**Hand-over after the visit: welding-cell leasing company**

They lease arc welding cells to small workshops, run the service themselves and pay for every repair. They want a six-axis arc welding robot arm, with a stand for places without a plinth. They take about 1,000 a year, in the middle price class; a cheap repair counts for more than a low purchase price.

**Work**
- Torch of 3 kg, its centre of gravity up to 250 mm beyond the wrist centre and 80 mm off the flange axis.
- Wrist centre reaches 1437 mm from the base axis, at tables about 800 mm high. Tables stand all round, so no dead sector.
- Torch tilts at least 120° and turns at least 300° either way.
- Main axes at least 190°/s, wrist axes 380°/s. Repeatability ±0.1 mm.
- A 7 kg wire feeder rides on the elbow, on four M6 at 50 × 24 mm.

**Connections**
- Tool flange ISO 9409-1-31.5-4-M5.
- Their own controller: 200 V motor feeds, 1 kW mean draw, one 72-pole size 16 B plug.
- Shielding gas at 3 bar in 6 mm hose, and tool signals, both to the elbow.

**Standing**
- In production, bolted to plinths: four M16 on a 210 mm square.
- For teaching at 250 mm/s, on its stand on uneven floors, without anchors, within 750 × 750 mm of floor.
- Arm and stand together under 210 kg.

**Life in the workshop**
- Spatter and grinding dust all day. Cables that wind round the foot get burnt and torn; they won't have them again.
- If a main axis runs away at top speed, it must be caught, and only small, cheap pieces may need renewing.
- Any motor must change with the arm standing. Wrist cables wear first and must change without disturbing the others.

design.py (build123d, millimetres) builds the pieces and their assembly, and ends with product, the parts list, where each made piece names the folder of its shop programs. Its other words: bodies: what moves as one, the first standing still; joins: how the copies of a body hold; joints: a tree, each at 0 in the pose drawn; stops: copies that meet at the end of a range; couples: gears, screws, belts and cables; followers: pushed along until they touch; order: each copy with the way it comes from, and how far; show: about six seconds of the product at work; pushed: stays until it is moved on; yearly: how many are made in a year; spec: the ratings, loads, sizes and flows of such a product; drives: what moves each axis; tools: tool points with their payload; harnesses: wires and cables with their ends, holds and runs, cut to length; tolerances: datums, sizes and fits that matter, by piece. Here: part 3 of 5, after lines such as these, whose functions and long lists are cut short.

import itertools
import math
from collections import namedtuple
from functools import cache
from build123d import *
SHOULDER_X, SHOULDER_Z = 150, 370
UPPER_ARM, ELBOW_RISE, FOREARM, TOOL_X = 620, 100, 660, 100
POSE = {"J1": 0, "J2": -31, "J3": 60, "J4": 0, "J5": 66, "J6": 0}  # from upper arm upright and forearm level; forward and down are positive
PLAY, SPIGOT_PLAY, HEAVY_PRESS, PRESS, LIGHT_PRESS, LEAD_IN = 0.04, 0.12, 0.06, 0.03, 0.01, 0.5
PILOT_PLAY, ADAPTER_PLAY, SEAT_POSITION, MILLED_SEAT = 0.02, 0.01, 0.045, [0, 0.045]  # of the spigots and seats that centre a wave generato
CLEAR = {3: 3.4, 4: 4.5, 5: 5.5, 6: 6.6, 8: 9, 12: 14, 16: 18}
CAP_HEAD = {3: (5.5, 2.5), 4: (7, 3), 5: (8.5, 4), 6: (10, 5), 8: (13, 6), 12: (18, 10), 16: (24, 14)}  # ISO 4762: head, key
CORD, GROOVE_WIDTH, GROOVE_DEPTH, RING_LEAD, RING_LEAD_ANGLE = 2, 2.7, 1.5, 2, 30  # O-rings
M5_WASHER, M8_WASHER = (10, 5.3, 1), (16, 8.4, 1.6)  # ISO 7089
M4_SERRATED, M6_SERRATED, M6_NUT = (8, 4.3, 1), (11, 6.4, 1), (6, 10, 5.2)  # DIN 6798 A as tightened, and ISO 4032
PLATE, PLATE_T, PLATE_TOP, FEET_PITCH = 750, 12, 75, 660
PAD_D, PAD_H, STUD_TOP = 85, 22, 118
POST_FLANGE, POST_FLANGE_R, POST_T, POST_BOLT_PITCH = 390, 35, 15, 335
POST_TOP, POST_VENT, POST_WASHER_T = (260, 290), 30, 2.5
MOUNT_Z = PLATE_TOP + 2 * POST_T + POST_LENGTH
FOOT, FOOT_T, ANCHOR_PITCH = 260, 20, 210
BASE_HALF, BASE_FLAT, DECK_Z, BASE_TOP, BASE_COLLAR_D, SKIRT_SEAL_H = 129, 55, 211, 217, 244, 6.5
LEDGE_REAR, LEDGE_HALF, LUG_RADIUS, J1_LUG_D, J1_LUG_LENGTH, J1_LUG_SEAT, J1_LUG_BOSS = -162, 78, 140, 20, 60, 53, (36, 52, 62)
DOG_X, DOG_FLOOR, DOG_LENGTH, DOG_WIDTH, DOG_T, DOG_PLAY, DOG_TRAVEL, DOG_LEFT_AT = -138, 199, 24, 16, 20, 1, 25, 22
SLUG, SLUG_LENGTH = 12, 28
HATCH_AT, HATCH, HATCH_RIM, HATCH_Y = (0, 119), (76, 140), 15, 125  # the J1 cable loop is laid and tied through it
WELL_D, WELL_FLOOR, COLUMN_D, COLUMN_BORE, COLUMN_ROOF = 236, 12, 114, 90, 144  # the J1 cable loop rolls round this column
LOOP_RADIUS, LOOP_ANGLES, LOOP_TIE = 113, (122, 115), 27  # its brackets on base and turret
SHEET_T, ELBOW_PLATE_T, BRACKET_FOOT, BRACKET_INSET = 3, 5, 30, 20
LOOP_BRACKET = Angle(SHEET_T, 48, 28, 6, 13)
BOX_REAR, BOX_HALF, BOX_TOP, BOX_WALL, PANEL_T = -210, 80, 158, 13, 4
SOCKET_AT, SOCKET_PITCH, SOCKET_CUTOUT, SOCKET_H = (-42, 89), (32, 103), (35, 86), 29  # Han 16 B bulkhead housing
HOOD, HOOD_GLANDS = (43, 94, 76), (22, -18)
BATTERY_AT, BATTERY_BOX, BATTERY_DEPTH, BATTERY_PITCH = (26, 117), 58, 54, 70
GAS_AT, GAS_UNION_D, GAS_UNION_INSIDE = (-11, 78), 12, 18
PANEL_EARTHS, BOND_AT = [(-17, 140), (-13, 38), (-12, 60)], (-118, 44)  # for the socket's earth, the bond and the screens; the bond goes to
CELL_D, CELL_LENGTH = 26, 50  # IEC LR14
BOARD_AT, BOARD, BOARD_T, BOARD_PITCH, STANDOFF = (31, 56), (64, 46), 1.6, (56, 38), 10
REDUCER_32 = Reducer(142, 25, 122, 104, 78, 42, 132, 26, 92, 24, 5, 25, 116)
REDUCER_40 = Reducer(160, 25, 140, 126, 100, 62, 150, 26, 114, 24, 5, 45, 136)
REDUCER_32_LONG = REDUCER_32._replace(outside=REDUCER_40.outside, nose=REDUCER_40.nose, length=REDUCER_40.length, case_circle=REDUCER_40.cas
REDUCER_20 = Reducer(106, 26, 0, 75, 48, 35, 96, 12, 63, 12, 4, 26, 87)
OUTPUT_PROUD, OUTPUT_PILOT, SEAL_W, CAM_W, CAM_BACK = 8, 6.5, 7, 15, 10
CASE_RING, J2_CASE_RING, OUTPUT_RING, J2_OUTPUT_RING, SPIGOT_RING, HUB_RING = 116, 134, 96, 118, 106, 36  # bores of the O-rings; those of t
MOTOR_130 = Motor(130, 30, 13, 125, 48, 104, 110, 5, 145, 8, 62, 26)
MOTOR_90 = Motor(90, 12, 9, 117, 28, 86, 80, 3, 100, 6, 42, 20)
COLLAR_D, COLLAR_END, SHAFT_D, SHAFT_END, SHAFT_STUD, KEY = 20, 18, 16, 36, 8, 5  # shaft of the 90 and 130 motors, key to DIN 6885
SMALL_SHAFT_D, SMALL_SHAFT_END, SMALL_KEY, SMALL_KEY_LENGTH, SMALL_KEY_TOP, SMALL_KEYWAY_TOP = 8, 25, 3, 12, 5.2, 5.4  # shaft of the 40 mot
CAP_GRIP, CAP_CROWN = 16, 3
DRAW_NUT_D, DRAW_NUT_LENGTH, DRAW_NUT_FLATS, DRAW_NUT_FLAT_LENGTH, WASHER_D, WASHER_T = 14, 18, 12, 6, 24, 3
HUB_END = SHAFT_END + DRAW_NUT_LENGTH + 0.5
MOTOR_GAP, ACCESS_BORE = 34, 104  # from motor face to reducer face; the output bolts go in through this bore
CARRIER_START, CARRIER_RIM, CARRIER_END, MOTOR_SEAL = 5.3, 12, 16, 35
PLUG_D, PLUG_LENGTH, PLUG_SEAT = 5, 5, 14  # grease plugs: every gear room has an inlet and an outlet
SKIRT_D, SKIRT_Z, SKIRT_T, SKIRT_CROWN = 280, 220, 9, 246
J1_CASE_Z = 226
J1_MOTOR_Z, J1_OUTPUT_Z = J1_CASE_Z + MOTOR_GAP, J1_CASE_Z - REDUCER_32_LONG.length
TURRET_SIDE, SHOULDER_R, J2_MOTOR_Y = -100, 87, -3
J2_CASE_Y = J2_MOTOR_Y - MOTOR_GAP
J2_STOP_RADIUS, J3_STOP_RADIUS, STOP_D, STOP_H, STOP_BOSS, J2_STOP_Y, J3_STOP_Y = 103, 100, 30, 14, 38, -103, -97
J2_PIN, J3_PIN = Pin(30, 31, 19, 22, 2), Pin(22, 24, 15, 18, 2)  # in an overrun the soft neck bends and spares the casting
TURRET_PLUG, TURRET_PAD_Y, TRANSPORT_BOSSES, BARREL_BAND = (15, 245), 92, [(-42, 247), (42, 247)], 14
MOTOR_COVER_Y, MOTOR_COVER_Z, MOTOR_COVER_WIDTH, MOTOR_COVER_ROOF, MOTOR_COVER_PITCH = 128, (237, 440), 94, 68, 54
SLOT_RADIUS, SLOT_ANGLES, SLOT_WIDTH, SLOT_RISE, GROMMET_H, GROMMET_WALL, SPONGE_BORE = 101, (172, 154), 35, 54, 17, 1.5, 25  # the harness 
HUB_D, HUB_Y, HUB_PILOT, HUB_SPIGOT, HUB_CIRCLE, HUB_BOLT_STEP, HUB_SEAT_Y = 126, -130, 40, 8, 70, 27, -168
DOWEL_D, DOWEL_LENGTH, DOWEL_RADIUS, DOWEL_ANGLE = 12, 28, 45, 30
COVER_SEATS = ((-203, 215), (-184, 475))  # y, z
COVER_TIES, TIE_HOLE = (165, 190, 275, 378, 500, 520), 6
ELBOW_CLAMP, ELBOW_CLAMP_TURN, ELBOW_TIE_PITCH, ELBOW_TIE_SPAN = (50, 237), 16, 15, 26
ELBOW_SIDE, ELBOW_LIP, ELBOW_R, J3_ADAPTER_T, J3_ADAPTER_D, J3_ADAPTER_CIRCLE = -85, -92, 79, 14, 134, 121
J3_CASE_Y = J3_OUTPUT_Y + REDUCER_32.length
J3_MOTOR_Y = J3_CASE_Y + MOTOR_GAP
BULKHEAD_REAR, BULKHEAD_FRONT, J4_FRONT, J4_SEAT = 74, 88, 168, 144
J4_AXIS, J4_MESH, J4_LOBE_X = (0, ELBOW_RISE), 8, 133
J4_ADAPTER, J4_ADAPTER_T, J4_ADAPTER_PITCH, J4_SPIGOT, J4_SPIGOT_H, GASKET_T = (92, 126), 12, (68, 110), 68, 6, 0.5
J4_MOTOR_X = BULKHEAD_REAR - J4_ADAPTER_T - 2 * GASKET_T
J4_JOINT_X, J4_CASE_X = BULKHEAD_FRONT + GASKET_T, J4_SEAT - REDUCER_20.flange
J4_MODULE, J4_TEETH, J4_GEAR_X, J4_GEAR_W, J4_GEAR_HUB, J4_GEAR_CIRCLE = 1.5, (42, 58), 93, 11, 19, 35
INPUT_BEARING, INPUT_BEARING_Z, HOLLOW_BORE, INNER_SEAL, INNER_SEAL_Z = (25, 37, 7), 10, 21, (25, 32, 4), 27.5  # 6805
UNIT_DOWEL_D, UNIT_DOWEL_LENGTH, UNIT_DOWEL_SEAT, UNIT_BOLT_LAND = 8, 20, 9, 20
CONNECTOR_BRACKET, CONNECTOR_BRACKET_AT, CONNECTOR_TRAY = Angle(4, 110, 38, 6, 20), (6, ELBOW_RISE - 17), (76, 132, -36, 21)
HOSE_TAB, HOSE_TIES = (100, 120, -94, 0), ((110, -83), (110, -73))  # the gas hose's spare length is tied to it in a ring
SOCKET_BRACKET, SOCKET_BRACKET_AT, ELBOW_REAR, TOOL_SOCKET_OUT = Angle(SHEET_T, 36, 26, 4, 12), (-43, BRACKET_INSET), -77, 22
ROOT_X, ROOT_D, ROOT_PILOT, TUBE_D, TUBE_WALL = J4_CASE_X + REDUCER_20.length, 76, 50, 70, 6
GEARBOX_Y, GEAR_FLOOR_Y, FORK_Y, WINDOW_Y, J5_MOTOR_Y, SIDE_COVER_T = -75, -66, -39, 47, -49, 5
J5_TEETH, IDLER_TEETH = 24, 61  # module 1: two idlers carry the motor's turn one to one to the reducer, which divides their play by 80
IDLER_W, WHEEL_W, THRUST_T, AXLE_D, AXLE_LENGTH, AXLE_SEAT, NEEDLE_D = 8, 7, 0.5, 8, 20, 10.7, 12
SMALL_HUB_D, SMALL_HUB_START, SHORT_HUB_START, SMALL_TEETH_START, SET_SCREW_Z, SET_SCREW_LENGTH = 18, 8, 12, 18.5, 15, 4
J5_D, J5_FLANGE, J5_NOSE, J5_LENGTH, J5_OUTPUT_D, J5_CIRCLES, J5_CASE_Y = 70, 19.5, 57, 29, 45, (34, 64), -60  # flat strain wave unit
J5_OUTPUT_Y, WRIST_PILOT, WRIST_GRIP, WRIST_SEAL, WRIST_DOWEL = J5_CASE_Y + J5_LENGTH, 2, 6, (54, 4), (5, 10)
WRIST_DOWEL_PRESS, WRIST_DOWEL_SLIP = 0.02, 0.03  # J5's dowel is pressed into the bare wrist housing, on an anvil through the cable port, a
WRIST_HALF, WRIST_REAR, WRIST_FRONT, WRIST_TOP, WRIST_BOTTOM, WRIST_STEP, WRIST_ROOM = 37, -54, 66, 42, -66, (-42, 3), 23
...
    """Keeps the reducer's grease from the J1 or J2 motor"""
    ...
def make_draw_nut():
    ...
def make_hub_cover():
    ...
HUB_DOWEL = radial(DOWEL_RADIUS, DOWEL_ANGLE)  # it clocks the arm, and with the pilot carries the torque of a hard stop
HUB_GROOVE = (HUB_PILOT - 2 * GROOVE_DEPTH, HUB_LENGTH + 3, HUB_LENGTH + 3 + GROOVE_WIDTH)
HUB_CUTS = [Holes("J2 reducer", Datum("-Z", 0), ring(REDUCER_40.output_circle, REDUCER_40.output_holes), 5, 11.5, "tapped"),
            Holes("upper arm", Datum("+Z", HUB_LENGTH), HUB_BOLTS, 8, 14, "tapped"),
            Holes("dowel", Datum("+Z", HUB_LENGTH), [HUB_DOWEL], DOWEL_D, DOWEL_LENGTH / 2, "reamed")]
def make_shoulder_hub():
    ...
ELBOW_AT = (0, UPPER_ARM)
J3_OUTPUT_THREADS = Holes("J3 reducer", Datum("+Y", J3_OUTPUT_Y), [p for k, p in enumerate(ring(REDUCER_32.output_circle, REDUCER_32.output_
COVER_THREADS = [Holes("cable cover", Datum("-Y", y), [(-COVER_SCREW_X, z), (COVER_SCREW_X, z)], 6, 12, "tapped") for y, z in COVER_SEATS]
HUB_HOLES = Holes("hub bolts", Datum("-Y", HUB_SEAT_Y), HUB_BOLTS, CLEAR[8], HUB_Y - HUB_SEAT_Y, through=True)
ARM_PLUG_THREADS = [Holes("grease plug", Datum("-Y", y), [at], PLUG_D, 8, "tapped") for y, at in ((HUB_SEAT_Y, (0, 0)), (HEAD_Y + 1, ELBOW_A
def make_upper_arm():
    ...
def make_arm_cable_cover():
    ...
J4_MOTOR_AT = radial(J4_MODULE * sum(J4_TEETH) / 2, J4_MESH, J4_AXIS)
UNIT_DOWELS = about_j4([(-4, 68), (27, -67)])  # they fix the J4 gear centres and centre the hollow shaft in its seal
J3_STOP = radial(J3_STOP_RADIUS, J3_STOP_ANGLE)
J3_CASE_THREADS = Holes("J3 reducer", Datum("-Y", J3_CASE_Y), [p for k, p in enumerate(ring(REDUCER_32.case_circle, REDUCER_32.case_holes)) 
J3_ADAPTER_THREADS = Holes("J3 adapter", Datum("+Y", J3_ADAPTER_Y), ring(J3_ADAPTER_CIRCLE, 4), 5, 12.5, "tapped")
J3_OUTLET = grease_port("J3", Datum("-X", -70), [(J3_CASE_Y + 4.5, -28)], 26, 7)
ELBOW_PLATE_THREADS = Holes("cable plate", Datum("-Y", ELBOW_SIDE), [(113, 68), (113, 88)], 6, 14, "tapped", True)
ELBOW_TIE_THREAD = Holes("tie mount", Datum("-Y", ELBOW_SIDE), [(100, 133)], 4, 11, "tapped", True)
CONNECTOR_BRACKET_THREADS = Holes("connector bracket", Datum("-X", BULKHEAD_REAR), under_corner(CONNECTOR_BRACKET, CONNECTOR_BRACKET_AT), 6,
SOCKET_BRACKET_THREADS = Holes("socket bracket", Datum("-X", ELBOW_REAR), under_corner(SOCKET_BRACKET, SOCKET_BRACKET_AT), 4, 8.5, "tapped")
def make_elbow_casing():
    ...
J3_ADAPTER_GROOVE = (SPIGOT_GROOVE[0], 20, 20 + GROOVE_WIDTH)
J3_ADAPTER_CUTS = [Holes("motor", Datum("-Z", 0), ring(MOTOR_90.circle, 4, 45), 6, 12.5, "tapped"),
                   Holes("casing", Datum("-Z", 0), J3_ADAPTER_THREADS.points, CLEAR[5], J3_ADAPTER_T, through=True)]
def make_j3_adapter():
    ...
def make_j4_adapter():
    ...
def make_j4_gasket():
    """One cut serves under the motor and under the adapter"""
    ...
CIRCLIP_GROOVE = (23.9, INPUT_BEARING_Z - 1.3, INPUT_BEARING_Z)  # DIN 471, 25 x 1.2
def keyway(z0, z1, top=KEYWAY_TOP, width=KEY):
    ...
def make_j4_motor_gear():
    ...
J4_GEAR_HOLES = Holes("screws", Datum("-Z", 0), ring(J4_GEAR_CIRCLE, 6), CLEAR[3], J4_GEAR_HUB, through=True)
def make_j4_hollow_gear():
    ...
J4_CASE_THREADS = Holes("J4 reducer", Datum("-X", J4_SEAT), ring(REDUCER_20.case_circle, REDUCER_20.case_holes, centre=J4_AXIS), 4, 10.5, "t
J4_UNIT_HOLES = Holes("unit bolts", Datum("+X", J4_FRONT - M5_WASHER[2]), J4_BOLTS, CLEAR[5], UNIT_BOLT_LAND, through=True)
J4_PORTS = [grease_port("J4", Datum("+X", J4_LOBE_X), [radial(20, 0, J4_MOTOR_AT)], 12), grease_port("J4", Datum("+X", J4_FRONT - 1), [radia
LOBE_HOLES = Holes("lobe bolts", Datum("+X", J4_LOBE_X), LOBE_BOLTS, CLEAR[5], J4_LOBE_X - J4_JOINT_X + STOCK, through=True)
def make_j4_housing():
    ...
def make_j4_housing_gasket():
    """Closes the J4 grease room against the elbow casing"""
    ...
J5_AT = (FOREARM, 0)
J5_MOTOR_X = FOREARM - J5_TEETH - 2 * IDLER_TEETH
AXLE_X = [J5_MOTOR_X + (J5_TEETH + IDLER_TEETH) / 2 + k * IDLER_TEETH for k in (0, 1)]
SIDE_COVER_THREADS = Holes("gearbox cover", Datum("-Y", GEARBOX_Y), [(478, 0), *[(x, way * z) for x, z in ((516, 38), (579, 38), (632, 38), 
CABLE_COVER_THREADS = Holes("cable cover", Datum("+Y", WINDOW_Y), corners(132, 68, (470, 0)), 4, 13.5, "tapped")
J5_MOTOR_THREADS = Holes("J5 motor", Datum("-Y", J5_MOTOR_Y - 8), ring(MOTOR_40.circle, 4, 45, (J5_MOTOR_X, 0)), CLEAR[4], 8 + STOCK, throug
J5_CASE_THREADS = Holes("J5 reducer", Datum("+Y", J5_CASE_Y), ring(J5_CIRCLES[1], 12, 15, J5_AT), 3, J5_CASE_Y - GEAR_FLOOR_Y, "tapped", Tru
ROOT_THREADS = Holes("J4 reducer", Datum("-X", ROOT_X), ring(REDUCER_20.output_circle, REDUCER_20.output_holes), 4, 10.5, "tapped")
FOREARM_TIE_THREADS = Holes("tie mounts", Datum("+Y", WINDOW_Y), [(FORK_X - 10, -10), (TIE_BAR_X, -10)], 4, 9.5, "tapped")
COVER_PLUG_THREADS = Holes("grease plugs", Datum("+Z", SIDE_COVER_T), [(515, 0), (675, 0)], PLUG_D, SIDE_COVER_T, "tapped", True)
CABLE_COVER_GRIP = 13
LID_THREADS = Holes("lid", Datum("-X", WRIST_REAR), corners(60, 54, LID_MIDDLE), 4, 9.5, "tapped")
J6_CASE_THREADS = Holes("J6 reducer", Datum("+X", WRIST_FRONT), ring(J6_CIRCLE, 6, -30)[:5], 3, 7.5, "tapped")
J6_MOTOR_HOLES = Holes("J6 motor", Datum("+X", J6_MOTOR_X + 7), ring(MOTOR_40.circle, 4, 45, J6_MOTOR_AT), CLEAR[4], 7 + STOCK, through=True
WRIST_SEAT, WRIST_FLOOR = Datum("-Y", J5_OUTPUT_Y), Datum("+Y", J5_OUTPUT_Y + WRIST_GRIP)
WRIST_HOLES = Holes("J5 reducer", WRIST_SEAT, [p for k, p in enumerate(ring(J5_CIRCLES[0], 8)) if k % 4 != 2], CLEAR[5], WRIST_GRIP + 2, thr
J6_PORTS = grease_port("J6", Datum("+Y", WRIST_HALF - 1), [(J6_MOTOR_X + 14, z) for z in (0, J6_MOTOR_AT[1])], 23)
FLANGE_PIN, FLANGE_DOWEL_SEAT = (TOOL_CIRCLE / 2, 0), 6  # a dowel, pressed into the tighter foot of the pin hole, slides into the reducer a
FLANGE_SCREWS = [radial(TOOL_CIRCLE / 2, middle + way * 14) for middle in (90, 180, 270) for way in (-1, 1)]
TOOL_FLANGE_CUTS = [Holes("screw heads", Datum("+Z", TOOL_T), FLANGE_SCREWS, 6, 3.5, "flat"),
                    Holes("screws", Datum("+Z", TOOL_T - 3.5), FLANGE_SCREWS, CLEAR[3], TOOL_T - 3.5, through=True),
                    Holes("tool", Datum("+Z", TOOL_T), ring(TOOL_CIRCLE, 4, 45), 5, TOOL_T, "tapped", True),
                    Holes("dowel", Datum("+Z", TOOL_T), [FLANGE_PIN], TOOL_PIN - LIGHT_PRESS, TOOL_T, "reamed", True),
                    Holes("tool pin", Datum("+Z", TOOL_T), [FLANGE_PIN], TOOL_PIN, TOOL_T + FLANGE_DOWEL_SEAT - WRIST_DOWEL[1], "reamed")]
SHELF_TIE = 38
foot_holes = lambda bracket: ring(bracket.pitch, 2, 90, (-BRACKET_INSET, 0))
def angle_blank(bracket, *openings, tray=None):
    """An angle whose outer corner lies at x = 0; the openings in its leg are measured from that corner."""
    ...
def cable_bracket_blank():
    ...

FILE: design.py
def connector_bracket_blank():
    ties = discs(4, sorted({(x, y + way * 5) for x, y in HOSE_TIES for way in (1, -1)}))
    return angle_blank(CONNECTOR_BRACKET, ties, *[centred(10, 5, 2, (SHELF_TIE, way * 6.5)) for way in (1, -1)], tray=oblong(*CONNECTOR_TRAY, 2) + oblong(*HOSE_TAB, 4))


def socket_bracket_blank():
    return angle_blank(SOCKET_BRACKET, discs(12.4, [(TOOL_SOCKET_OUT, 0)]))


def make_cable_bracket():
    with BuildPart() as bracket:
        add(cable_bracket_blank().solids())
    return bracket.part


def make_connector_bracket():
    with BuildPart() as bracket:
        add(connector_bracket_blank().solids())
    return bracket.part


def make_socket_bracket():
    with BuildPart() as bracket:
        add(socket_bracket_blank().solids())
    return bracket.part


def turret_plate_blank():
    """x runs rearward from the screws."""
    with BuildSketch() as blank:
        add(oblong(-11, 78, -20, 20, 4))
        add(discs(CLEAR[8], [(0, -11), (0, 11)]), mode=Mode.SUBTRACT)
        add(centred(5, 20, 2, (42, 0)), mode=Mode.SUBTRACT)
    return Bent(blank.sketch, SHEET_T, [(20, -25)])


def make_turret_cable_plate():
    with BuildPart() as plate:
        add(turret_plate_blank().solids())
    return plate.part


ELBOW_PLATE_TURN = -55
ELBOW_TIES = ring(ELBOW_TIE_PITCH, 2, ELBOW_CLAMP_TURN, ELBOW_CLAMP)


def elbow_plate_blank():
    """y runs outward from the J3 axis; the loop is tied to the flap."""
    screws = [Vector(p).rotate(Axis.Z, -ELBOW_PLATE_TURN) for p in ELBOW_PLATE_THREADS.points]
    with BuildSketch() as blank:
        add(outline([(-16, 122, 5), (18, 122, 5), (18, 190, 2), (52, 190, 5), (68, 216, 8), (68, 262, 5), (32, 262, 5), (32, 212, 2), (-4, 212, 8), (-16, 156, 8)]))
        add(discs(TIE_HOLE, [p for tie in ELBOW_TIES for p in ring(ELBOW_TIE_SPAN, 2, ELBOW_CLAMP_TURN + 90, tie)]), mode=Mode.SUBTRACT)
        add(discs(7, screws), mode=Mode.SUBTRACT)
    return Bent(blank.sketch, ELBOW_PLATE_T, [(26, 35)])


def make_elbow_cable_plate():
    with BuildPart() as plate:
        add(elbow_plate_blank().solids())
    return plate.part


# ================================================================ bought parts
@cache
def cap_screw(d, length):
    head, key = CAP_HEAD[d]
    with BuildPart() as screw:
        add(spun([(0, -length), (d / 2 - 0.4, -length), (d / 2, 0.4 - length), (d / 2, 0), (head / 2, 0), (head / 2, 0.9 * d), (0.45 * head, d), (0, d)]))
        extrude(Plane.XY.offset(d) * hexagon(key), -0.55 * d, mode=Mode.SUBTRACT)
    return screw.part


def set_screw(d, length):
    with BuildPart() as screw:
        extrude(discs(d), -length)
        extrude(hexagon(d / 2), -0.4 * length, mode=Mode.SUBTRACT)
    return screw.part


def hex_bolt(d, length, across, height):
    with BuildPart() as bolt:
        extrude(hexagon(across), height)
        extrude(discs(d), -length)
    return bolt.part


def hex_nut(d, across, height):
    with BuildPart() as nut:
        extrude(hexagon(across), height)
        Hole(d / 2)
    return nut.part

def standoff():
    with BuildPart() as post:
        add(hex_bolt(3, PANEL_T, 5.5, STANDOFF))
        through(3, [(0, 0)], STANDOFF - 7, STANDOFF)
    return post.part


def gas_union():
    with BuildPart() as union:
        add(hex_bolt(GAS_UNION_D, GAS_UNION_INSIDE, 14, 4))
        extrude(discs(GAS_UNION_D - 1), 10)
        Hole(2)
    return union.part


def tool_socket():
    """M12 feed-through to IEC 61076-2-101."""
    with BuildPart() as socket:
        add(hex_bolt(12, 9, 17, 4))
        extrude(discs(15), 16)
        add(sleeve(12, 8.2, 8, 16), mode=Mode.SUBTRACT)
    return socket.part


def dowel(d, length):
    with BuildPart() as pin:
        revolve(Turned(0, [(d + LIGHT_PRESS, length)], [(0, length)], 0.3).section(), Axis.Z)
    return pin.part


def grease_plug():
    with BuildPart() as plug:
        add(spun([(0, -PLUG_LENGTH), (PLUG_D / 2, -PLUG_LENGTH), (PLUG_D / 2, 0), (5.5, 0), (5.5, 4, 1), (0, 4)]))
        extrude(Plane.XY.offset(4) * hexagon(4), -2.5, mode=Mode.SUBTRACT)
    return plug.part


def levelling_foot():
    rim = PAD_D / 2
    with BuildPart() as foot:
        add(spun([(0, 0), (rim, 0, 3), (rim, PAD_H - 5, 6), (14, PAD_H + 3), (6, PAD_H + 3), (6, STUD_TOP, 1), (0, STUD_TOP)]))
        extrude(Plane.XY.offset(PAD_H + 3) * hexagon(18), 8)
    return foot.part


def o_ring(bore):
    with BuildPart() as seal:
        Torus((bore + CORD) / 2, CORD / 2)
    return seal.part


def oil_seal(shaft, outside, width):
    lip, rim = shaft / 2, outside / 2
    return spun([(rim, 0), (rim, width), (rim - 1.5, width), (rim - 1.5, 1.5), (lip + 2.2, 1.5), (lip + 1.6, width - 0.6), (lip - 0.25, width - 1.6), (lip + 0.8, 0)])


def stop_buffer(pin):
    return spun([(pin.neck / 2, 0), (STOP_D / 2, 0), (STOP_D / 2, STOP_H, 1), (pin.neck / 2, STOP_H)])


def washer(outside, bore, thickness):
    return sleeve(outside, bore, 0, thickness)


def circlip():
    with BuildPart() as clip:
        add(sleeve(28.5, CIRCLIP_GROOVE[0], 0, 1.2))
        extrude(oblong(0, 20, -1.5, 1.5, 0.5), 1.2, mode=Mode.SUBTRACT)
    return clip.part


def tie_mount():
    """A saddle beside its screw."""
    with BuildPart() as mount:
        extrude(oblong(-5, 5, -5, 15, 2), 2)
        extrude(oblong(-5, 5, 6, 15, 2), 5)
        add(prism(oblong(-2.6, 2.6, 2, 3.6, 0.3), Datum("+Y", 5), 11), mode=Mode.SUBTRACT)
        Hole(CLEAR[4] / 2)
    return mount.part


def v_ring(bore, width, height):
    r = bore / 2
    return spun([(r, 0), (r + height - 1, 0), (r + height - 1, width - 3), (r + 1.8, width - 2.6), (r + height, width - 0.3), (r + height - 0.6, width + 0.25), (r, width - 2.4)])


def skirt_grommet():
    with BuildPart() as grommet:
        extrude(belt(SKIRT_SLOT), GROMMET_H)
        extrude(belt(SKIRT_SLOT, GROMMET_WALL), -GROMMET_WALL)
        extrude(belt(SKIRT_SLOT, -GROMMET_WALL), GROMMET_H, both=True, mode=Mode.SUBTRACT)
    return grommet.part


SPONGE_WAY = Pos(*[(a + b) / 2 for a, b in zip(*SKIRT_SLOT)][:2], GROMMET_H / 2) * Rot(0, 0, sum(SLOT_ANGLES) / 2) * Rot(SLOT_RISE - 90, 0, 0)


def cable_sponge():
    """As it sits, squeezed between the harness and the grommet."""
    with BuildPart() as sponge:
        extrude(belt(SKIRT_SLOT, -GROMMET_WALL), GROMMET_H)
        add(SPONGE_WAY * sleeve(SPONGE_BORE, 0, -SLOT_WIDTH, SLOT_WIDTH), mode=Mode.SUBTRACT)
    return sponge.part


def ring_groove(bore, z, way):
    add(sleeve(bore + CORD + GROOVE_WIDTH, bore + CORD - GROOVE_WIDTH, *sorted((z, z + way * GROOVE_DEPTH))), mode=Mode.SUBTRACT)


def reducer_case(unit):
    """Flexspline and outer ring of the output bearing."""
    end = unit.length - OUTPUT_PROUD
    with BuildPart() as case:
        add(sleeve(unit.outside - PILOT_PLAY, unit.output + 0.1, 0, unit.flange))
        if unit.nose:
            add(sleeve(unit.nose, unit.output + 0.1, unit.flange, end))
            through(unit.seal, [(0, 0)], end - SEAL_W, end)
            ring_groove(J2_CASE_RING if unit is REDUCER_40 else CASE_RING, 0, 1)
        through(CLEAR[unit.bolt], ring(unit.case_circle, unit.case_holes), 0, unit.flange)
    return case.part


def reducer_output(unit):
    """Circular spline and inner ring."""
    bolts = ring(unit.output_circle, unit.output_holes)
    with BuildPart() as output:
        add(sleeve(unit.output - PLAY, ROOT_PILOT if unit.nose else INNER_SEAL[1], 1, unit.length))
        through(unit.wave + 0.1, [(0, 0)], 1 if unit.nose else 4, unit.length - 8)
        through(CLEAR[unit.bolt], bolts, 1, unit.length)
        through(CAP_HEAD[unit.bolt][0] + 0.7, bolts, 1, unit.length - unit.grip)
        if unit.nose:
            add(sleeve(unit.output, unit.output - 2 * GROOVE_WIDTH, unit.length - GROOVE_DEPTH, unit.length), mode=Mode.SUBTRACT)  # its O-ring lies outside all the bolt holes
        else:
            through(unit.wave - 3.9, [(0, 0)], 1, 4)
            through(ROOT_PILOT, [(0, 0)], unit.length - 3, unit.length)
    return output.part


def output_ring(unit):
    """As it sits, stretched on its step."""
    return o_ring(unit.output - 2 * GROOVE_WIDTH)


def wave_generator(unit):
    end, recess = unit.length - CAM_BACK, WASHER_D + 2
    with BuildPart() as cam:
        add(sleeve(recess + 10, SHAFT_D, COLLAR_END - MOTOR_GAP, end))
        add(sleeve(unit.wave, SHAFT_D, end - CAM_W, end))
        through(recess, [(0, 0)], HUB_END - MOTOR_GAP, end)
        keyway(-MOTOR_GAP, HUB_END)
    return cam.part


J4_WAVE_START = J4_GEAR_X + J4_GEAR_HUB - J4_CASE_X


def hollow_wave_generator():
    with BuildPart() as cam:
        add(sleeve(INPUT_BEARING[0] - 0.02, HOLLOW_BORE, BULKHEAD_REAR + 3 - J4_CASE_X, INNER_SEAL_Z + INNER_SEAL[2]))
        add(sleeve(REDUCER_20.wave - 4, HOLLOW_BORE, J4_WAVE_START, 5))
        add(sleeve(REDUCER_20.wave, HOLLOW_BORE, 4.1, REDUCER_20.length - 8.1))
        through(3, J4_GEAR_HOLES.points, J4_WAVE_START, J4_WAVE_START + 8)
    return cam.part


J6_GRIP, J6_OUTPUT_FACE = 14, TOOL_X - TOOL_T - WRIST_FRONT


def j6_reducer_case():
    with BuildPart() as case:
        add(spun([(8.05, 0), ((J6_D - PLAY) / 2, 0), ((J6_D - PLAY) / 2, J6_LENGTH, 1), (27, J6_LENGTH), (27, J6_LENGTH - 4), (J6_OUTPUT_D / 2 + 0.05, J6_LENGTH - 4), (J6_OUTPUT_D / 2 + 0.05, 5), (8.05, 5)]))
        through(CLEAR[3], J6_CASE_THREADS.points, 0, J6_LENGTH)
        through(6, J6_CASE_THREADS.points, J6_GRIP, J6_LENGTH)
    return case.part


def j6_reducer_output():
    with BuildPart() as output:
        add(sleeve(J6_OUTPUT_D, 0, 5.2, J6_OUTPUT_FACE + 2))
        through(34.1, [(0, 0)], 5.2, 14)
        through(TOOL_D, [(0, 0)], J6_OUTPUT_FACE, J6_OUTPUT_FACE + 2)
        through(3, FLANGE_SCREWS, J6_OUTPUT_FACE - 7.5, J6_OUTPUT_FACE)
        machine(Bore("dowel", Datum("+Z", J6_OUTPUT_FACE), FLANGE_PIN, WRIST_DOWEL[0] + WRIST_DOWEL_SLIP, FLANGE_DOWEL_SEAT + 1, fit=True))
    return output.part


def keyed_shaft(start, end=SMALL_SHAFT_END):
    """The end of a small shaft, with its key."""
    with BuildPart() as shaft:
        add(sleeve(SMALL_SHAFT_D - 0.01, 0, start, end))
        extrude(Plane.XY.offset(SHORT_HUB_START + 0.5) * oblong(0, SMALL_KEY_TOP, 0.01 - SMALL_KEY / 2, SMALL_KEY / 2 - 0.01, 0.2), SMALL_KEY_LENGTH)
    return shaft.part


def j6_wave_generator():
    gear_at = J6_MOTOR_X - WRIST_FRONT
    shoulder = gear_at + SMALL_TEETH_START + WHEEL_W
    with BuildPart() as cam:
        add(spun([(0, shoulder), (8, shoulder), (8, 5.2), (17, 5.2), (17, 13.8), (0, 13.8)]))
        add(Pos(0, 0, gear_at) * keyed_shaft(SMALL_HUB_START + 3, shoulder - gear_at))
    return cam.part


J5_NOSE_END, J5_GEAR_SEAT = J5_LENGTH - WRIST_PILOT - 0.5, Pos(0, 0, J5_MOTOR_Y - J5_CASE_Y) * Rot(180, 0, 0)


def j5_reducer_case():
    """Circular spline and outer ring of the crossed roller bearing."""
    with BuildPart() as case:
        add(sleeve(J5_D - PLAY, 16.1, 0, J5_FLANGE))
        add(sleeve(J5_NOSE, 16.1, J5_FLANGE, J5_NOSE_END))
        through(54, [(0, 0)], 3, 17)
        through(J5_OUTPUT_D + 0.06, [(0, 0)], 17, J5_NOSE_END)
        through(WRIST_SEAL[0], [(0, 0)], J5_NOSE_END - WRIST_SEAL[1], J5_NOSE_END)
        through(CLEAR[3], ring(J5_CIRCLES[1], 12, 15), 0, J5_FLANGE)
    return case.part


def j5_reducer_output():
    """Flexspline and inner ring."""
    with BuildPart() as output:
        add(sleeve(53.9, 0, 3.2, 16.8))
        add(sleeve(J5_OUTPUT_D - PLAY, 0, 16.8, J5_LENGTH))
        through(50.1, [(0, 0)], 3.2, 14)
        through(20, [(0, 0)], J5_LENGTH - 4, J5_LENGTH)
        through(5, WRIST_HOLES.points, J5_LENGTH - 8, J5_LENGTH)
        machine(Bore("dowel", Datum("+Z", J5_LENGTH), (0, -J5_CIRCLES[0] / 2), WRIST_DOWEL[0] + WRIST_DOWEL_SLIP, WRIST_DOWEL[1] / 2 + 1, fit=True))
    return output.part


def j5_wave_generator():
    with BuildPart() as cam:
        add(sleeve(50, 0, 3.2, 13.8))
        add(sleeve(16, 0, J5_MOTOR_Y - J5_CASE_Y - SHORT_HUB_START, 3.2))
        add(J5_GEAR_SEAT * keyed_shaft(SHORT_HUB_START))
    return cam.part


def motor_bays(motor):
    """Where the stator, the rear bearing plate and the brake end, from the front."""
    return -motor.flange - 4, -0.66 * motor.body, -0.74 * motor.body, 4 - motor.body


def motor_sockets(motor):
    """The mouths of the power and encoder sockets. They look along +X; on the 40 motor they lie low, and look toward the shaft."""
    if not motor.socket:
        return (motor.square / 2 + 4, -5, 12 - motor.body), (motor.square / 2 + 3, 6, -2 - motor.body)
    return (motor.square / 2 + 14, 0, 22 - motor.body), (motor.cap_width / 2 + 10, 0, -motor.body - motor.cap / 2)


def cap_screws(motor):
    return ring(0.7 * motor.square + 12, 4, 45)


def journal(motor):
    return COLLAR_D if motor.socket else SMALL_SHAFT_D + 2


def motor_case(motor):
    half, bolts = motor.square / 2, ring(motor.circle, 4, 45)
    front, stator_end, plate_end, brake_end = motor_bays(motor)
    (x, y, z), _ = motor_sockets(motor)
    with BuildPart() as case:
        extrude(octagon(half, 0.84 * half, 1), -motor.flange)
        extrude(octagon(0.96 * half, half - motor.corner, 2), -motor.body)
        extrude(Plane.XY.offset(stator_end) * octagon(0.98 * half, half - motor.corner, 2), -motor.body - stator_end)
        extrude(discs(motor.spigot - PILOT_PLAY), motor.spigot_h)
        if motor.socket:
            add(prism(discs(motor.socket, [(y, z)]), Datum("-X", x), x - 0.9 * half))
            through(MOTOR_SEAL, [(0, 0)], motor.spigot_h - SEAL_W, motor.spigot_h)
            through(4, cap_screws(motor), -motor.body, 11 - motor.body)
        else:
            add(prism(centred(10, 12, 1, (x - 1, y)), Datum("-Z", z), 10))
        through(CAP_HEAD[motor.bolt][0] + 2, bolts, -motor.body, -motor.flange)
        through(CLEAR[motor.bolt] if motor.socket else motor.bolt, bolts, -motor.flange, 0)
        through(journal(motor) + 0.06, [(0, 0)], -motor.body, motor.spigot_h)
        through(motor.rotor + 1, [(0, 0)], stator_end, front)
        through(0.7 * motor.square, [(0, 0)], -motor.body, plate_end)
    return case.part


def motor_rotor(motor):
    front, stator_end, *_ = motor_bays(motor)
    with BuildPart() as rotor:
        add(sleeve(motor.rotor, 0, stator_end + 0.2, front - 0.2))
        add(sleeve(journal(motor), 0, -motor.body - 8, COLLAR_END if motor.socket else SMALL_HUB_START))
        if motor.socket:
            extrude(discs(SHAFT_D - 0.01), SHAFT_END)
            extrude(discs(6), SHAFT_END + SHAFT_STUD)
            extrude(Plane.XY.offset(COLLAR_END + 2) * oblong(0, SHAFT_D / 2 + 2, 0.01 - KEY / 2, KEY / 2 - 0.01, 0.3), 14)
        else:
            add(keyed_shaft(SMALL_HUB_START))
    return rotor.part


def motor_brake(motor):
    *_, plate_end, brake_end = motor_bays(motor)
    return sleeve(0.7 * motor.square, journal(motor) + 1, brake_end, plate_end)


def motor_encoder(motor):
    half = motor.cap_width / 2
    _, (x, y, z) = motor_sockets(motor)
    rear, end = Datum("-Z", -motor.body), -motor.body - motor.cap
    with BuildPart() as cap:
        add(prism(octagon(half, half - motor.corner, 4), rear, motor.cap - CAP_CROWN, 2, 2))
        add(prism(octagon(0.72 * half, 0.3 * half, 4), rear.raised(motor.cap - CAP_CROWN), CAP_CROWN, 30))
        through(CAP_HEAD[motor.bolt][0] + 2, ring(motor.circle, 4, 45), end, -motor.body)
        through(journal(motor) + 1, [(0, 0)], -motor.body - 9, -motor.body)
        if motor.socket:
            add(prism(discs(14, [(y, z)]), Datum("-X", x), 14))
            extrude(Plane.XY.offset(-motor.body) * discs(11, cap_screws(motor)), -CAP_GRIP)
            through(9, cap_screws(motor), end, -motor.body - CAP_GRIP)
            through(CLEAR[4], cap_screws(motor), end, -motor.body)
        else:
            add(prism(centred(8, 10, 1, (x - 1, y)), Datum("-Z", z), 7))
    return cap.part


def latch_pins(diameter, proud):
    with BuildPart() as pins:
        extrude(Plane.YZ * discs(diameter, [(-35, 6), (35, 6)]), HOOD[0] / 2 + proud, both=True)
    return pins.part


def bulkhead_socket():
    """Han 16 B housing with its 72-pole insert and two locking levers."""
    width, length, _ = HOOD
    with BuildPart() as socket:
        extrude(centred(width, SOCKET_PITCH[1] + 11, 4), 4)
        extrude(centred(width, length, 5), SOCKET_H)
        extrude(centred(SOCKET_CUTOUT[0] - 1, SOCKET_CUTOUT[1] - 2, 2), -8)
        for way in (1, -1):
            extrude(Plane.XY.offset(14) * centred(width + 8, 22, 3, (0, way * 37.5)), SOCKET_H - 2)
        extrude(Plane.XY.offset(SOCKET_H) * centred(width, length, 5), 20, mode=Mode.SUBTRACT)
        add(Pos(0, 0, SOCKET_H) * latch_pins(6, 5), mode=Mode.SUBTRACT)
        through(8, corners(*SOCKET_PITCH), 4, 60)
        through(CLEAR[4], corners(*SOCKET_PITCH), 0, 4)
    return socket.part


def controller_plug():
    width, length, height = HOOD
    with BuildPart() as hood:
        extrude(centred(width, length, 5), 16)
        add(prism(centred(width - 1, length - 1, 8), Datum("+Z", 0), height, 2, 4))
        add(latch_pins(5.8, 0.8))
        for y in HOOD_GLANDS:
            add(Pos(0, y, height) * prism(hexagon(27), Datum("+Z", 0), 6))
            add(Pos(0, y, height) * prism(discs(24), Datum("+Z", 0), 20, edge=4))
    return hood.part


CELLS, CELL_FLOOR = corners(CELL_D + 1, CELL_D + 1), 8 - BATTERY_DEPTH


def battery_box():
    with BuildPart() as box:
        extrude(centred(BATTERY_PITCH + 10, BATTERY_BOX + 6, 6), 4)
        extrude(centred(BATTERY_BOX, BATTERY_BOX, 9), CELL_FLOOR - 2)
        through(CELL_D + 0.6, CELLS, CELL_FLOOR, 4)
        through(CLEAR[4], ring(BATTERY_PITCH, 2), 0, 4)
        through(4, [(0, 0)], -6, 4)
    return box.part


def battery_lid():
    with BuildPart() as lid:
        add(prism(centred(BATTERY_BOX + 2, BATTERY_BOX + 2, 9), Datum("+Z", 4), 5, edge=2))
        Hole(CLEAR[4] / 2)
    return lid.part


# ================================================================ where things stand
FLOOR = Location()
BASE = Pos(0, 0, MOUNT_Z)
TURRET = BASE * Rot(0, 0, POSE["J1"])
ARM = TURRET * Pos(SHOULDER_X, 0, SHOULDER_Z) * Rot(0, POSE["J2"], 0)
ELBOW = ARM * Pos(0, 0, UPPER_ARM) * Rot(0, POSE["J3"], 0)
FORE = ELBOW * Pos(0, 0, ELBOW_RISE) * Rot(POSE["J4"], 0, 0)
WRIST = FORE * Pos(FOREARM, 0, 0) * Rot(0, POSE["J5"], 0)
TOOL = WRIST * Rot(POSE["J6"], 0, 0)

up, turn, FLIP = lambda z: Pos(0, 0, z), lambda angle: Rot(0, 0, angle), Rot(180, 0, 0)
PANEL = BASE * Datum("+X", BOX_REAR - GASKET_T - PANEL_T).at()
on_panel = lambda point, lift=0: PANEL * Pos(*point, -lift) * FLIP
BOARD_PLACE = PANEL * Pos(*BOARD_AT, PANEL_T + STANDOFF)
PANEL_EARTH_SEATS = [PANEL * Pos(*p, PANEL_T) for p in PANEL_EARTHS]
EARTH_SEAT, BOND_SEAT = BASE * Pos(*EARTH_AT, FOOT_T + 1), BASE * BOND_THREAD.seats()[0]
BOND_NUTS = [BOND_SEAT * FLIP * up(BOND_THREAD.depth + k * M6_NUT[2]) for k in (0, 1)]
MOTORS = {
    "J1": TURRET * Datum("-Z", J1_MOTOR_Z).at() * turn(180),
    "J2": TURRET * Datum("-Y", J2_MOTOR_Y).at(SHOULDER) * turn(-90),
    "J3": ELBOW * Datum("-Y", J3_MOTOR_Y).at() * turn(180),
    "J4": ELBOW * Datum("+X", J4_MOTOR_X).at(J4_MOTOR_AT) * turn(180),
    "J5": FORE * Datum("-Y", J5_MOTOR_Y).at((J5_MOTOR_X, 0)) * turn(180),
    "J6": WRIST * Datum("+X", J6_MOTOR_X).at(J6_MOTOR_AT) * turn(90),
}
REDUCERS = {
    "J1": TURRET * Datum("-Z", J1_CASE_Z).at(),
    "J2": TURRET * Datum("-Y", J2_CASE_Y).at(SHOULDER),
    "J3": ELBOW * Datum("-Y", J3_CASE_Y).at(),
    "J4": ELBOW * Datum("+X", J4_CASE_X).at(J4_AXIS),
    "J5": FORE * Datum("+Y", J5_CASE_Y).at(J5_AT),
    "J6": WRIST * Datum("+X", WRIST_FRONT).at(),
}
SIZE_32_UNITS = (("J1", REDUCER_32_LONG), ("J3", REDUCER_32))
OUTPUTS = {
    "J1": BASE * Datum("-Z", J1_CASE_Z).at(),
    "J2": ARM * Datum("-Y", J2_CASE_Y).at(),
    "J3": ARM * Datum("-Y", J3_CASE_Y).at(ELBOW_AT),
    "J4": FORE * Datum("+X", J4_CASE_X).at(),
    "J5": WRIST * Datum("+Y", J5_CASE_Y).at(),
    "J6": TOOL * Datum("+X", WRIST_FRONT).at() * turn(90),
}
J4_ADAPTER_PLACE = MOTORS["J4"] * up(GASKET_T)
J4_SHAFT = MOTORS["J4"] * turn(J4_MESH)
J4_INPUT = REDUCERS["J4"] * turn(J4_MESH + 180 / J4_TEETH[1])
SHAFTS = [MOTORS["J1"], MOTORS["J2"], MOTORS["J3"], J4_SHAFT]
J5_SHAFT = MOTORS["J5"] * turn(180)
AXLES = [FORE * Datum("-Y", GEAR_FLOOR_Y).at((x, 0)) for x in AXLE_X]
J5_INPUT = REDUCERS["J5"] * turn(180 / J5_TEETH)
J5_GEAR = J5_INPUT * J5_GEAR_SEAT
J6_INPUT = REDUCERS["J6"] * turn(-90 + 180 / J6_TEETH[1])
J6_GEAR = J6_INPUT * up(J6_MOTOR_X - WRIST_FRONT)
SET_SCREW = Datum("+X", SMALL_KEY_TOP + SET_SCREW_LENGTH).at((0, SET_SCREW_Z))
GEARBOX_FACE = FORE * Datum("-Y", GEARBOX_Y).at()
BRACKETS = [BASE * turn(LOOP_ANGLES[0]) * Pos(LOOP_RADIUS, 0, WELL_FLOOR), TURRET * turn(LOOP_ANGLES[1]) * Pos(LOOP_RADIUS, 0, SKIRT_Z) * FLIP]
CONNECTOR_SHELF = ELBOW * Datum("-X", BULKHEAD_REAR).at(CONNECTOR_BRACKET_AT) * turn(-90)
SOCKET_SHELF = ELBOW * Datum("-X", ELBOW_REAR).at(SOCKET_BRACKET_AT) * turn(-90)
TOOL_SOCKET = SOCKET_SHELF * Datum("-X", -SHEET_T).at((0, TOOL_SOCKET_OUT))
TURRET_PLATE = TURRET * Pos(-80, -41, J1_MOTOR_Z) * turn(180)
MOTOR_COVER = TURRET * Datum("-Y", MOTOR_COVER_Y + SHEET_T).at((TURRET_PLUG[0], 0)) * turn(90)
ARM_COVER = ARM * Datum("-Y", COVER_SEATS[0][0]).at() * turn(90)
ELBOW_PLATE = ELBOW * Datum("-Y", ELBOW_SIDE).at() * turn(ELBOW_PLATE_TURN)
TIE_MOUNTS = [*[TURRET * seat for seat in TURRET_TIE_THREADS.seats()], FORE * FOREARM_TIE_THREADS.seats()[0] * turn(180), WRIST * WRIST_FLOOR.at(),
              ELBOW * ELBOW_TIE_THREAD.seats()[0], FORE * FOREARM_TIE_THREADS.seats()[1] * turn(180)]
STOPS = [*[TURRET * Datum("-Y", J2_STOP_Y).at(centre) for centre in J2_STOPS], ELBOW * Datum("-Y", J3_STOP_Y).at(J3_STOP)]
PLUG_THREADS = [(TURRET, J1_INLET.thread), *[(ARM, cut) for cut in ARM_PLUG_THREADS], (GEARBOX_FACE * up(GASKET_T), COVER_PLUG_THREADS), (TURRET, J1_OUTLET.thread), (TURRET, J2_OUTLET.thread),
                *[(ELBOW, port.thread) for port in (J3_OUTLET, *J4_PORTS)], (WRIST, J6_PORTS.thread)]
PLUGS = [frame * seat for frame, cut in PLUG_THREADS for seat in cut.seats()]
GAS_COUPLING = ELBOW * Pos(359, 60, -200)
IN_GROOVE = GROOVE_DEPTH - CORD / 2

seated = lambda frame, holes, grip=0: [frame * seat for seat in holes.seats(grip)]
# ISO 4762 screws, class 12.9: thread, length, and the seat of each head.
SCREWS = {
    "Anchor bolt": (16, 35, [BASE * Pos(*p, FOOT_T) for p in ANCHORS]),
    "Earth screw": (6, 12, [EARTH_SEAT * up(M6_SERRATED[2])]),
    "Bond stud": (6, 25, [BOND_SEAT * up(M6_SERRATED[2])]),
    "Panel earth screw": (4, 6, [seat * up(M4_SERRATED[2]) for seat in PANEL_EARTH_SEATS]),
    "Panel screw": (4, 12, seated(BASE, PANEL_THREADS, GASKET_T + PANEL_T)),
    "Hatch screw": (4, 10, seated(BASE, HATCH_THREADS, GASKET_T + SHEET_T)),
    "Socket screw": (4, 8, [on_panel(p, 4) for p in SOCKET_SCREWS]),
    "Battery box screw": (4, 8, [on_panel(p, 4) for p in BATTERY_SCREWS]),
    "Battery lid screw": (4, 14, [on_panel(BATTERY_AT, 9)]),
    "Board screw": (3, 6, [BOARD_PLACE * Pos(*p, BOARD_T) for p in corners(*BOARD_PITCH)]),
    "Bracket screw": (6, 12, [bracket * Pos(*p, SHEET_T) for bracket in BRACKETS for p in foot_holes(LOOP_BRACKET)]),
    "Connector bracket screw": (6, 10, seated(ELBOW, CONNECTOR_BRACKET_THREADS, CONNECTOR_BRACKET.thickness)),
    "Socket bracket screw": (4, 10, seated(ELBOW, SOCKET_BRACKET_THREADS, SHEET_T)),
    "J1 case bolt": (5, 35, seated(TURRET, J1_CASE_THREADS, REDUCER_32_LONG.flange)),
    "J1 output bolt": (5, 35, seated(BASE, J1_OUTPUT_THREADS, REDUCER_32_LONG.grip)),
    "J1 motor bolt": (8, 25, seated(TURRET, J1_MOTOR_THREADS, MOTOR_130.flange)),
    "J2 case bolt": (5, 35, seated(TURRET, J2_CASE_THREADS, REDUCER_40.flange)),
    "J2 output bolt": (5, 55, seated(OUTPUTS["J2"] * up(REDUCER_40.length), HUB_CUTS[0], REDUCER_40.grip)),
    "J2 motor bolt": (8, 25, seated(TURRET, J2_MOTOR_THREADS, MOTOR_130.flange)),
    "Upper arm bolt": (8, 50, seated(ARM, HUB_HOLES, M8_WASHER[2])),
    "J3 case bolt": (5, 35, seated(ELBOW, J3_CASE_THREADS, REDUCER_32.flange)),

    "J3 output bolt": (5, 35, seated(ARM, J3_OUTPUT_THREADS, REDUCER_32.grip)),
    "J3 adapter bolt": (5, 25, seated(ELBOW, J3_ADAPTER_THREADS, J3_ADAPTER_T)),
    "J3 motor bolt": (6, 20, seated(MOTORS["J3"], J3_ADAPTER_CUTS[0], MOTOR_90.flange)),
    "Shaft bolt": (4, 8, [shaft * up(HUB_END + WASHER_T) for shaft in SHAFTS]),
    "Encoder cap screw": (4, 25, [MOTORS[axis] * Pos(*p, -motor.body - CAP_GRIP) * FLIP for axis, motor in zip(MOTORS, (MOTOR_130, MOTOR_130, MOTOR_90, MOTOR_90)) for p in cap_screws(motor)]),
    "J4 motor bolt": (6, 20, seated(MOTORS["J4"], J3_ADAPTER_CUTS[0], MOTOR_90.flange)),
    "J4 adapter bolt": (6, 25, [J4_ADAPTER_PLACE * Pos(*p) * FLIP for p in corners(*J4_ADAPTER_PITCH)]),
    "J4 case bolt": (4, 35, seated(ELBOW, J4_CASE_THREADS, REDUCER_20.flange)),
    "J4 output bolt": (4, 35, seated(FORE, ROOT_THREADS, REDUCER_20.grip)),
    "J4 gear screw": (3, 25, seated(J4_INPUT * up(J4_GEAR_X - J4_CASE_X), J4_GEAR_HOLES)),
    "Forearm unit bolt": (5, 90, seated(ELBOW, J4_UNIT_HOLES, M5_WASHER[2])),
    "Lobe bolt": (5, 55, seated(ELBOW, LOBE_HOLES)),
    "J5 motor screw": (4, 12, seated(FORE, J5_MOTOR_THREADS)),
    "J5 case screw": (3, 25, seated(FORE, J5_CASE_THREADS, J5_FLANGE)),
    "J5 output screw": (5, 12, [WRIST * WRIST_FLOOR.at(p) for p in WRIST_HOLES.points]),
    "Gearbox cover screw": (4, 12, seated(FORE, SIDE_COVER_THREADS, GASKET_T + SIDE_COVER_T)),
    "Cable cover screw": (4, 25, seated(FORE, CABLE_COVER_THREADS, CABLE_COVER_GRIP)),
    "J6 motor screw": (4, 12, seated(WRIST, J6_MOTOR_HOLES)),
    "J6 case screw": (3, 20, seated(WRIST, J6_CASE_THREADS, J6_GRIP)),
    "Tool flange screw": (3, 12, seated(OUTPUTS["J6"] * up(J6_OUTPUT_FACE), TOOL_FLANGE_CUTS[1])),
    "Wrist lid screw": (4, 10, seated(WRIST, LID_THREADS, LID_T)),
    "Turret plate bolt": (8, 12, seated(TURRET, TURRET_PLATE_THREADS, SHEET_T)),
    "Motor cover screw": (6, 12, seated(TURRET, MOTOR_COVER_THREADS, SHEET_T)),
    "Arm cover screw": (6, 12, [seat for cut in COVER_THREADS for seat in seated(ARM, cut, SHEET_T)]),
    "Elbow plate screw": (6, 12, seated(ELBOW, ELBOW_PLATE_THREADS, ELBOW_PLATE_T)),
    "Tie mount screw": (4, 10, [mount * up(2) for mount in TIE_MOUNTS]),
}


def screws(name):
    d, length, seats = SCREWS[name]
    return [seat * cap_screw(d, length) for seat in seats]


def placed(piece, *places):
    return [place * piece for place in places]


if __name__ == "__main__":
    assembly = Compound(children=[
        up(PLATE_TOP - PLATE_T) * make_floor_plate(),  # Floor plate-1
        *placed(levelling_foot(), *[Pos(*p) for p in FEET]),  # Levelling foot
        *placed(hex_nut(12, 18, 10.8), *[Pos(*p, PLATE_TOP - PLATE_T - 10.8) for p in FEET]),  # Foot nut
        up(PLATE_TOP) * make_post_flange(),  # Post flange-1
        up(PLATE_TOP + POST_T) * make_post_tube(),  # Post tube-1
        up(MOUNT_Z - POST_T) * make_post_top(),  # Post top-1
        *placed(sleeve(24, 13, 0, POST_WASHER_T), *[Pos(*p, PLATE_TOP + POST_T) for p in POST_BOLTS]),  # Post washer
        *placed(hex_bolt(12, 30, 18, 7.5), *[Pos(*p, PLATE_TOP + POST_T + POST_WASHER_T) for p in POST_BOLTS]),  # Post bolt
        BASE * make_base(),  # Base-1
        BASE * make_well_liner(),  # Well liner-1
        BASE * up(DECK_Z) * v_ring(BASE_COLLAR_D - 0.8, SKIRT_Z - DECK_Z, SKIRT_SEAL_H),  # Skirt seal-1
        BASE * Datum("-Y", HATCH_Y + GASKET_T).at() * make_hatch_gasket(),  # Hatch gasket-1
        BASE * Datum("-Y", HATCH_Y + GASKET_T + SHEET_T).at() * make_hatch_cover(),  # Hatch cover-1
        BASE * Pos(DOG_X, DOG_LEFT_AT, DOG_FLOOR) * make_j1_stop_dog(),  # J1 stop dog-1
        *placed(make_j1_stop_slug(), *[BASE * Datum(looks, 0).at((DOG_X, DOG_FLOOR + SLUG / 2), SLUG_START) for looks in ("-Y", "+Y")]),  # J1 stop slug
        *placed(washer(*M6_SERRATED), EARTH_SEAT, BOND_SEAT),  # Earth washer
        *placed(hex_nut(*M6_NUT), *BOND_NUTS),  # Bond nut
        *placed(washer(*M4_SERRATED), *PANEL_EARTH_SEATS),  # Panel earth washer
        PANEL * up(PANEL_T) * make_panel_gasket(),  # Panel gasket-1
        PANEL * make_connector_panel(),  # Connector panel-1
        on_panel(SOCKET_AT) * bulkhead_socket(),  # Controller socket-1
        on_panel(SOCKET_AT, SOCKET_H) * controller_plug(),  # Controller plug-1
        on_panel(GAS_AT) * gas_union(),  # Gas union-1
        PANEL * Pos(*GAS_AT, PANEL_T) * hex_nut(GAS_UNION_D, 14, 4),  # Gas union nut-1
        on_panel(BATTERY_AT) * battery_box(),  # Battery box-1
        on_panel(BATTERY_AT) * battery_lid(),  # Battery lid-1
        *placed(sleeve(CELL_D, 0, 0, CELL_LENGTH), *[on_panel(BATTERY_AT) * Pos(*p, CELL_FLOOR) for p in CELLS]),  # Backup cell
        *placed(standoff(), *[PANEL * Pos(*p, PANEL_T) for p in BOARD_SCREWS]),  # Standoff
        BOARD_PLACE * make_encoder_board(),  # Encoder board-1
        *placed(make_cable_bracket(), *BRACKETS),  # Cable bracket
        TURRET * make_turret(),  # Turret-1
        TURRET * Pos(LUG_RADIUS, 0, SKIRT_Z + J1_LUG_SEAT - J1_LUG_LENGTH) * dowel(J1_LUG_D, J1_LUG_LENGTH),  # J1 stop lug-1
        MOTOR_COVER * make_motor_cover(),  # Motor cover-1
        TURRET_PLATE * make_turret_cable_plate(),  # Turret cable plate-1
        TURRET * up(SKIRT_Z) * skirt_grommet(),  # Skirt grommet-1
        TURRET * up(SKIRT_Z) * cable_sponge(),  # Cable sponge-1
        REDUCERS["J1"] * reducer_case(REDUCER_32_LONG),  # Reducer 32 long case-1
        OUTPUTS["J1"] * reducer_output(REDUCER_32_LONG),  # Reducer 32 long output-1
        MOTORS["J1"] * up(MOTOR_GAP) * wave_generator(REDUCER_32_LONG),  # Reducer 32 long wave generator-1
        REDUCERS["J3"] * reducer_case(REDUCER_32),  # Reducer 32 case-1
        OUTPUTS["J3"] * reducer_output(REDUCER_32),  # Reducer 32 output-1
        MOTORS["J3"] * up(MOTOR_GAP) * wave_generator(REDUCER_32),  # Reducer 32 wave generator-1
        *placed(oil_seal(REDUCER_32.output, REDUCER_32.seal, SEAL_W), *[REDUCERS[j] * up(unit.length - OUTPUT_PROUD) * FLIP for j, unit in SIZE_32_UNITS]),  # Joint oil seal
        REDUCERS["J2"] * reducer_case(REDUCER_40),  # Reducer 40 case-1
        OUTPUTS["J2"] * reducer_output(REDUCER_40),  # Reducer 40 output-1
        MOTORS["J2"] * up(MOTOR_GAP) * wave_generator(REDUCER_40),  # Reducer 40 wave generator-1
        REDUCERS["J2"] * up(REDUCER_40.length - OUTPUT_PROUD) * FLIP * oil_seal(REDUCER_40.output, REDUCER_40.seal, SEAL_W),  # J2 oil seal-1
        *placed(o_ring(CASE_RING), REDUCERS["J1"] * up(IN_GROOVE), REDUCERS["J3"] * up(IN_GROOVE)),  # Case O-ring
        REDUCERS["J2"] * up(IN_GROOVE) * o_ring(J2_CASE_RING),  # J2 case O-ring-1
        *placed(output_ring(REDUCER_32), *[OUTPUTS[j] * up(unit.length - IN_GROOVE) for j, unit in SIZE_32_UNITS]),  # Output O-ring
        OUTPUTS["J2"] * up(REDUCER_40.length - IN_GROOVE) * output_ring(REDUCER_40),  # J2 output O-ring-1
        OUTPUTS["J2"] * up(REDUCER_40.length + sum(HUB_GROOVE[1:]) / 2) * o_ring(HUB_RING),  # Hub O-ring-1
        *placed(o_ring(SPIGOT_RING), *[MOTORS[j] * up(sum(groove[1:]) / 2) for j, groove in (("J1", SPIGOT_GROOVE), ("J2", SPIGOT_GROOVE), ("J3", J3_ADAPTER_GROOVE))]),  # Spigot O-ring
        *placed(make_seal_carrier(), MOTORS["J1"], MOTORS["J2"]),  # Seal carrier
        *placed(oil_seal(COLLAR_D, MOTOR_SEAL, SEAL_W), *[shaft * up(CARRIER_END - SEAL_W) for shaft in SHAFTS[:3]], MOTORS["J4"] * up(MOTOR_90.spigot_h - SEAL_W)),  # Motor oil seal
        *placed(motor_case(MOTOR_130), MOTORS["J1"], MOTORS["J2"]),  # Motor 130 stator
        *placed(motor_rotor(MOTOR_130), *SHAFTS[:2]),  # Motor 130 rotor
        *placed(motor_brake(MOTOR_130), MOTORS["J1"], MOTORS["J2"]),  # Motor 130 brake
        *placed(motor_encoder(MOTOR_130), MOTORS["J1"], MOTORS["J2"]),  # Motor 130 encoder
        *placed(make_draw_nut(), *[shaft * up(SHAFT_END) for shaft in SHAFTS]),  # Draw nut
        *placed(make_hub_cover(), *[shaft * up(HUB_END) for shaft in SHAFTS]),  # Hub cover
        *placed(make_j2_stop_pin(), *STOPS[:2]),  # J2 stop pin
        STOPS[2] * make_j3_stop_pin(),  # J3 stop pin-1
        *placed(stop_buffer(J2_PIN), *STOPS[:2]),  # J2 stop buffer
        STOPS[2] * stop_buffer(J3_PIN),  # J3 stop buffer-1
        *placed(grease_plug(), *PLUGS),  # Grease plug
        *placed(tie_mount(), *TIE_MOUNTS),  # Tie mount
        OUTPUTS["J2"] * up(REDUCER_40.length) * make_shoulder_hub(),  # Shoulder hub-1
        ARM * Datum("-Y", HUB_Y).at(HUB_DOWEL, -DOWEL_LENGTH / 2) * dowel(DOWEL_D, DOWEL_LENGTH),  # Hub dowel-1
        ARM * make_upper_arm(),  # Upper arm-1
        *placed(washer(*M8_WASHER), *seated(ARM, HUB_HOLES)),  # Upper arm washer
        ARM_COVER * make_arm_cable_cover(),  # Arm cable cover-1
        ELBOW * make_elbow_casing(),  # Elbow casing-1
        ELBOW_PLATE * make_elbow_cable_plate(),  # Elbow cable plate-1
        CONNECTOR_SHELF * make_connector_bracket(),  # Connector bracket-1
        SOCKET_SHELF * make_socket_bracket(),  # Socket bracket-1
        TOOL_SOCKET * tool_socket(),  # Tool socket-1
        TOOL_SOCKET * up(-SHEET_T) * FLIP * hex_nut(12, 17, 3),  # Tool socket nut-1
        GAS_COUPLING * sleeve(13, 4, -26, 0),  # Gas coupling-1
        MOTORS["J3"] * make_j3_adapter(),  # J3 adapter-1
        *placed(motor_case(MOTOR_90), MOTORS["J3"], MOTORS["J4"]),  # Motor 90 stator
        *placed(motor_rotor(MOTOR_90), *SHAFTS[2:]),  # Motor 90 rotor
        *placed(motor_brake(MOTOR_90), MOTORS["J3"], MOTORS["J4"]),  # Motor 90 brake
        *placed(motor_encoder(MOTOR_90), MOTORS["J3"], MOTORS["J4"]),  # Motor 90 encoder
        J4_ADAPTER_PLACE * make_j4_adapter(),  # J4 adapter-1
        *placed(make_j4_gasket(), MOTORS["J4"], J4_ADAPTER_PLACE * up(J4_ADAPTER_T)),  # J4 gasket
        J4_SHAFT * make_j4_motor_gear(),  # J4 motor gear-1
        J4_SHAFT * up(INPUT_BEARING_Z) * sleeve(28.8, INPUT_BEARING[0], 0, INPUT_BEARING[2]),  # J4 input bearing inner ring-1
        J4_SHAFT * up(INPUT_BEARING_Z) * sleeve(INPUT_BEARING[1], 28.9, 0, INPUT_BEARING[2]),  # J4 input bearing outer ring-1
        J4_SHAFT * up(INPUT_BEARING_Z - 1.2) * circlip(),  # Circlip-1
        ELBOW * make_j4_housing(),  # J4 housing-1
        *placed(dowel(UNIT_DOWEL_D, UNIT_DOWEL_LENGTH), *[ELBOW * Datum("+X", BULKHEAD_FRONT).at(p, -UNIT_DOWEL_SEAT) for p in UNIT_DOWELS]),  # Forearm unit dowel
        *placed(washer(*M5_WASHER), *seated(ELBOW, J4_UNIT_HOLES)),  # Forearm unit washer
        ELBOW * Datum("+X", BULKHEAD_FRONT).at() * make_j4_housing_gasket(),  # J4 housing gasket-1
        REDUCERS["J4"] * reducer_case(REDUCER_20),  # Reducer 20 case-1
        OUTPUTS["J4"] * reducer_output(REDUCER_20),  # Reducer 20 output-1
        J4_INPUT * hollow_wave_generator(),  # Reducer 20 wave generator-1
        J4_INPUT * up(J4_GEAR_X - J4_CASE_X) * make_j4_hollow_gear(),  # J4 hollow gear-1
        REDUCERS["J4"] * up(REDUCER_20.flange + SEAL_W + 0.5) * FLIP * oil_seal(REDUCER_20.output, REDUCER_20.seal, SEAL_W),  # J4 oil seal-1
        REDUCERS["J4"] * up(BULKHEAD_FRONT - SEAL_W - J4_CASE_X) * oil_seal(*INPUT_BEARING),  # J4 input oil seal-1
        OUTPUTS["J4"] * up(INNER_SEAL_Z + INNER_SEAL[2]) * FLIP * oil_seal(*INNER_SEAL),  # J4 inner oil seal-1
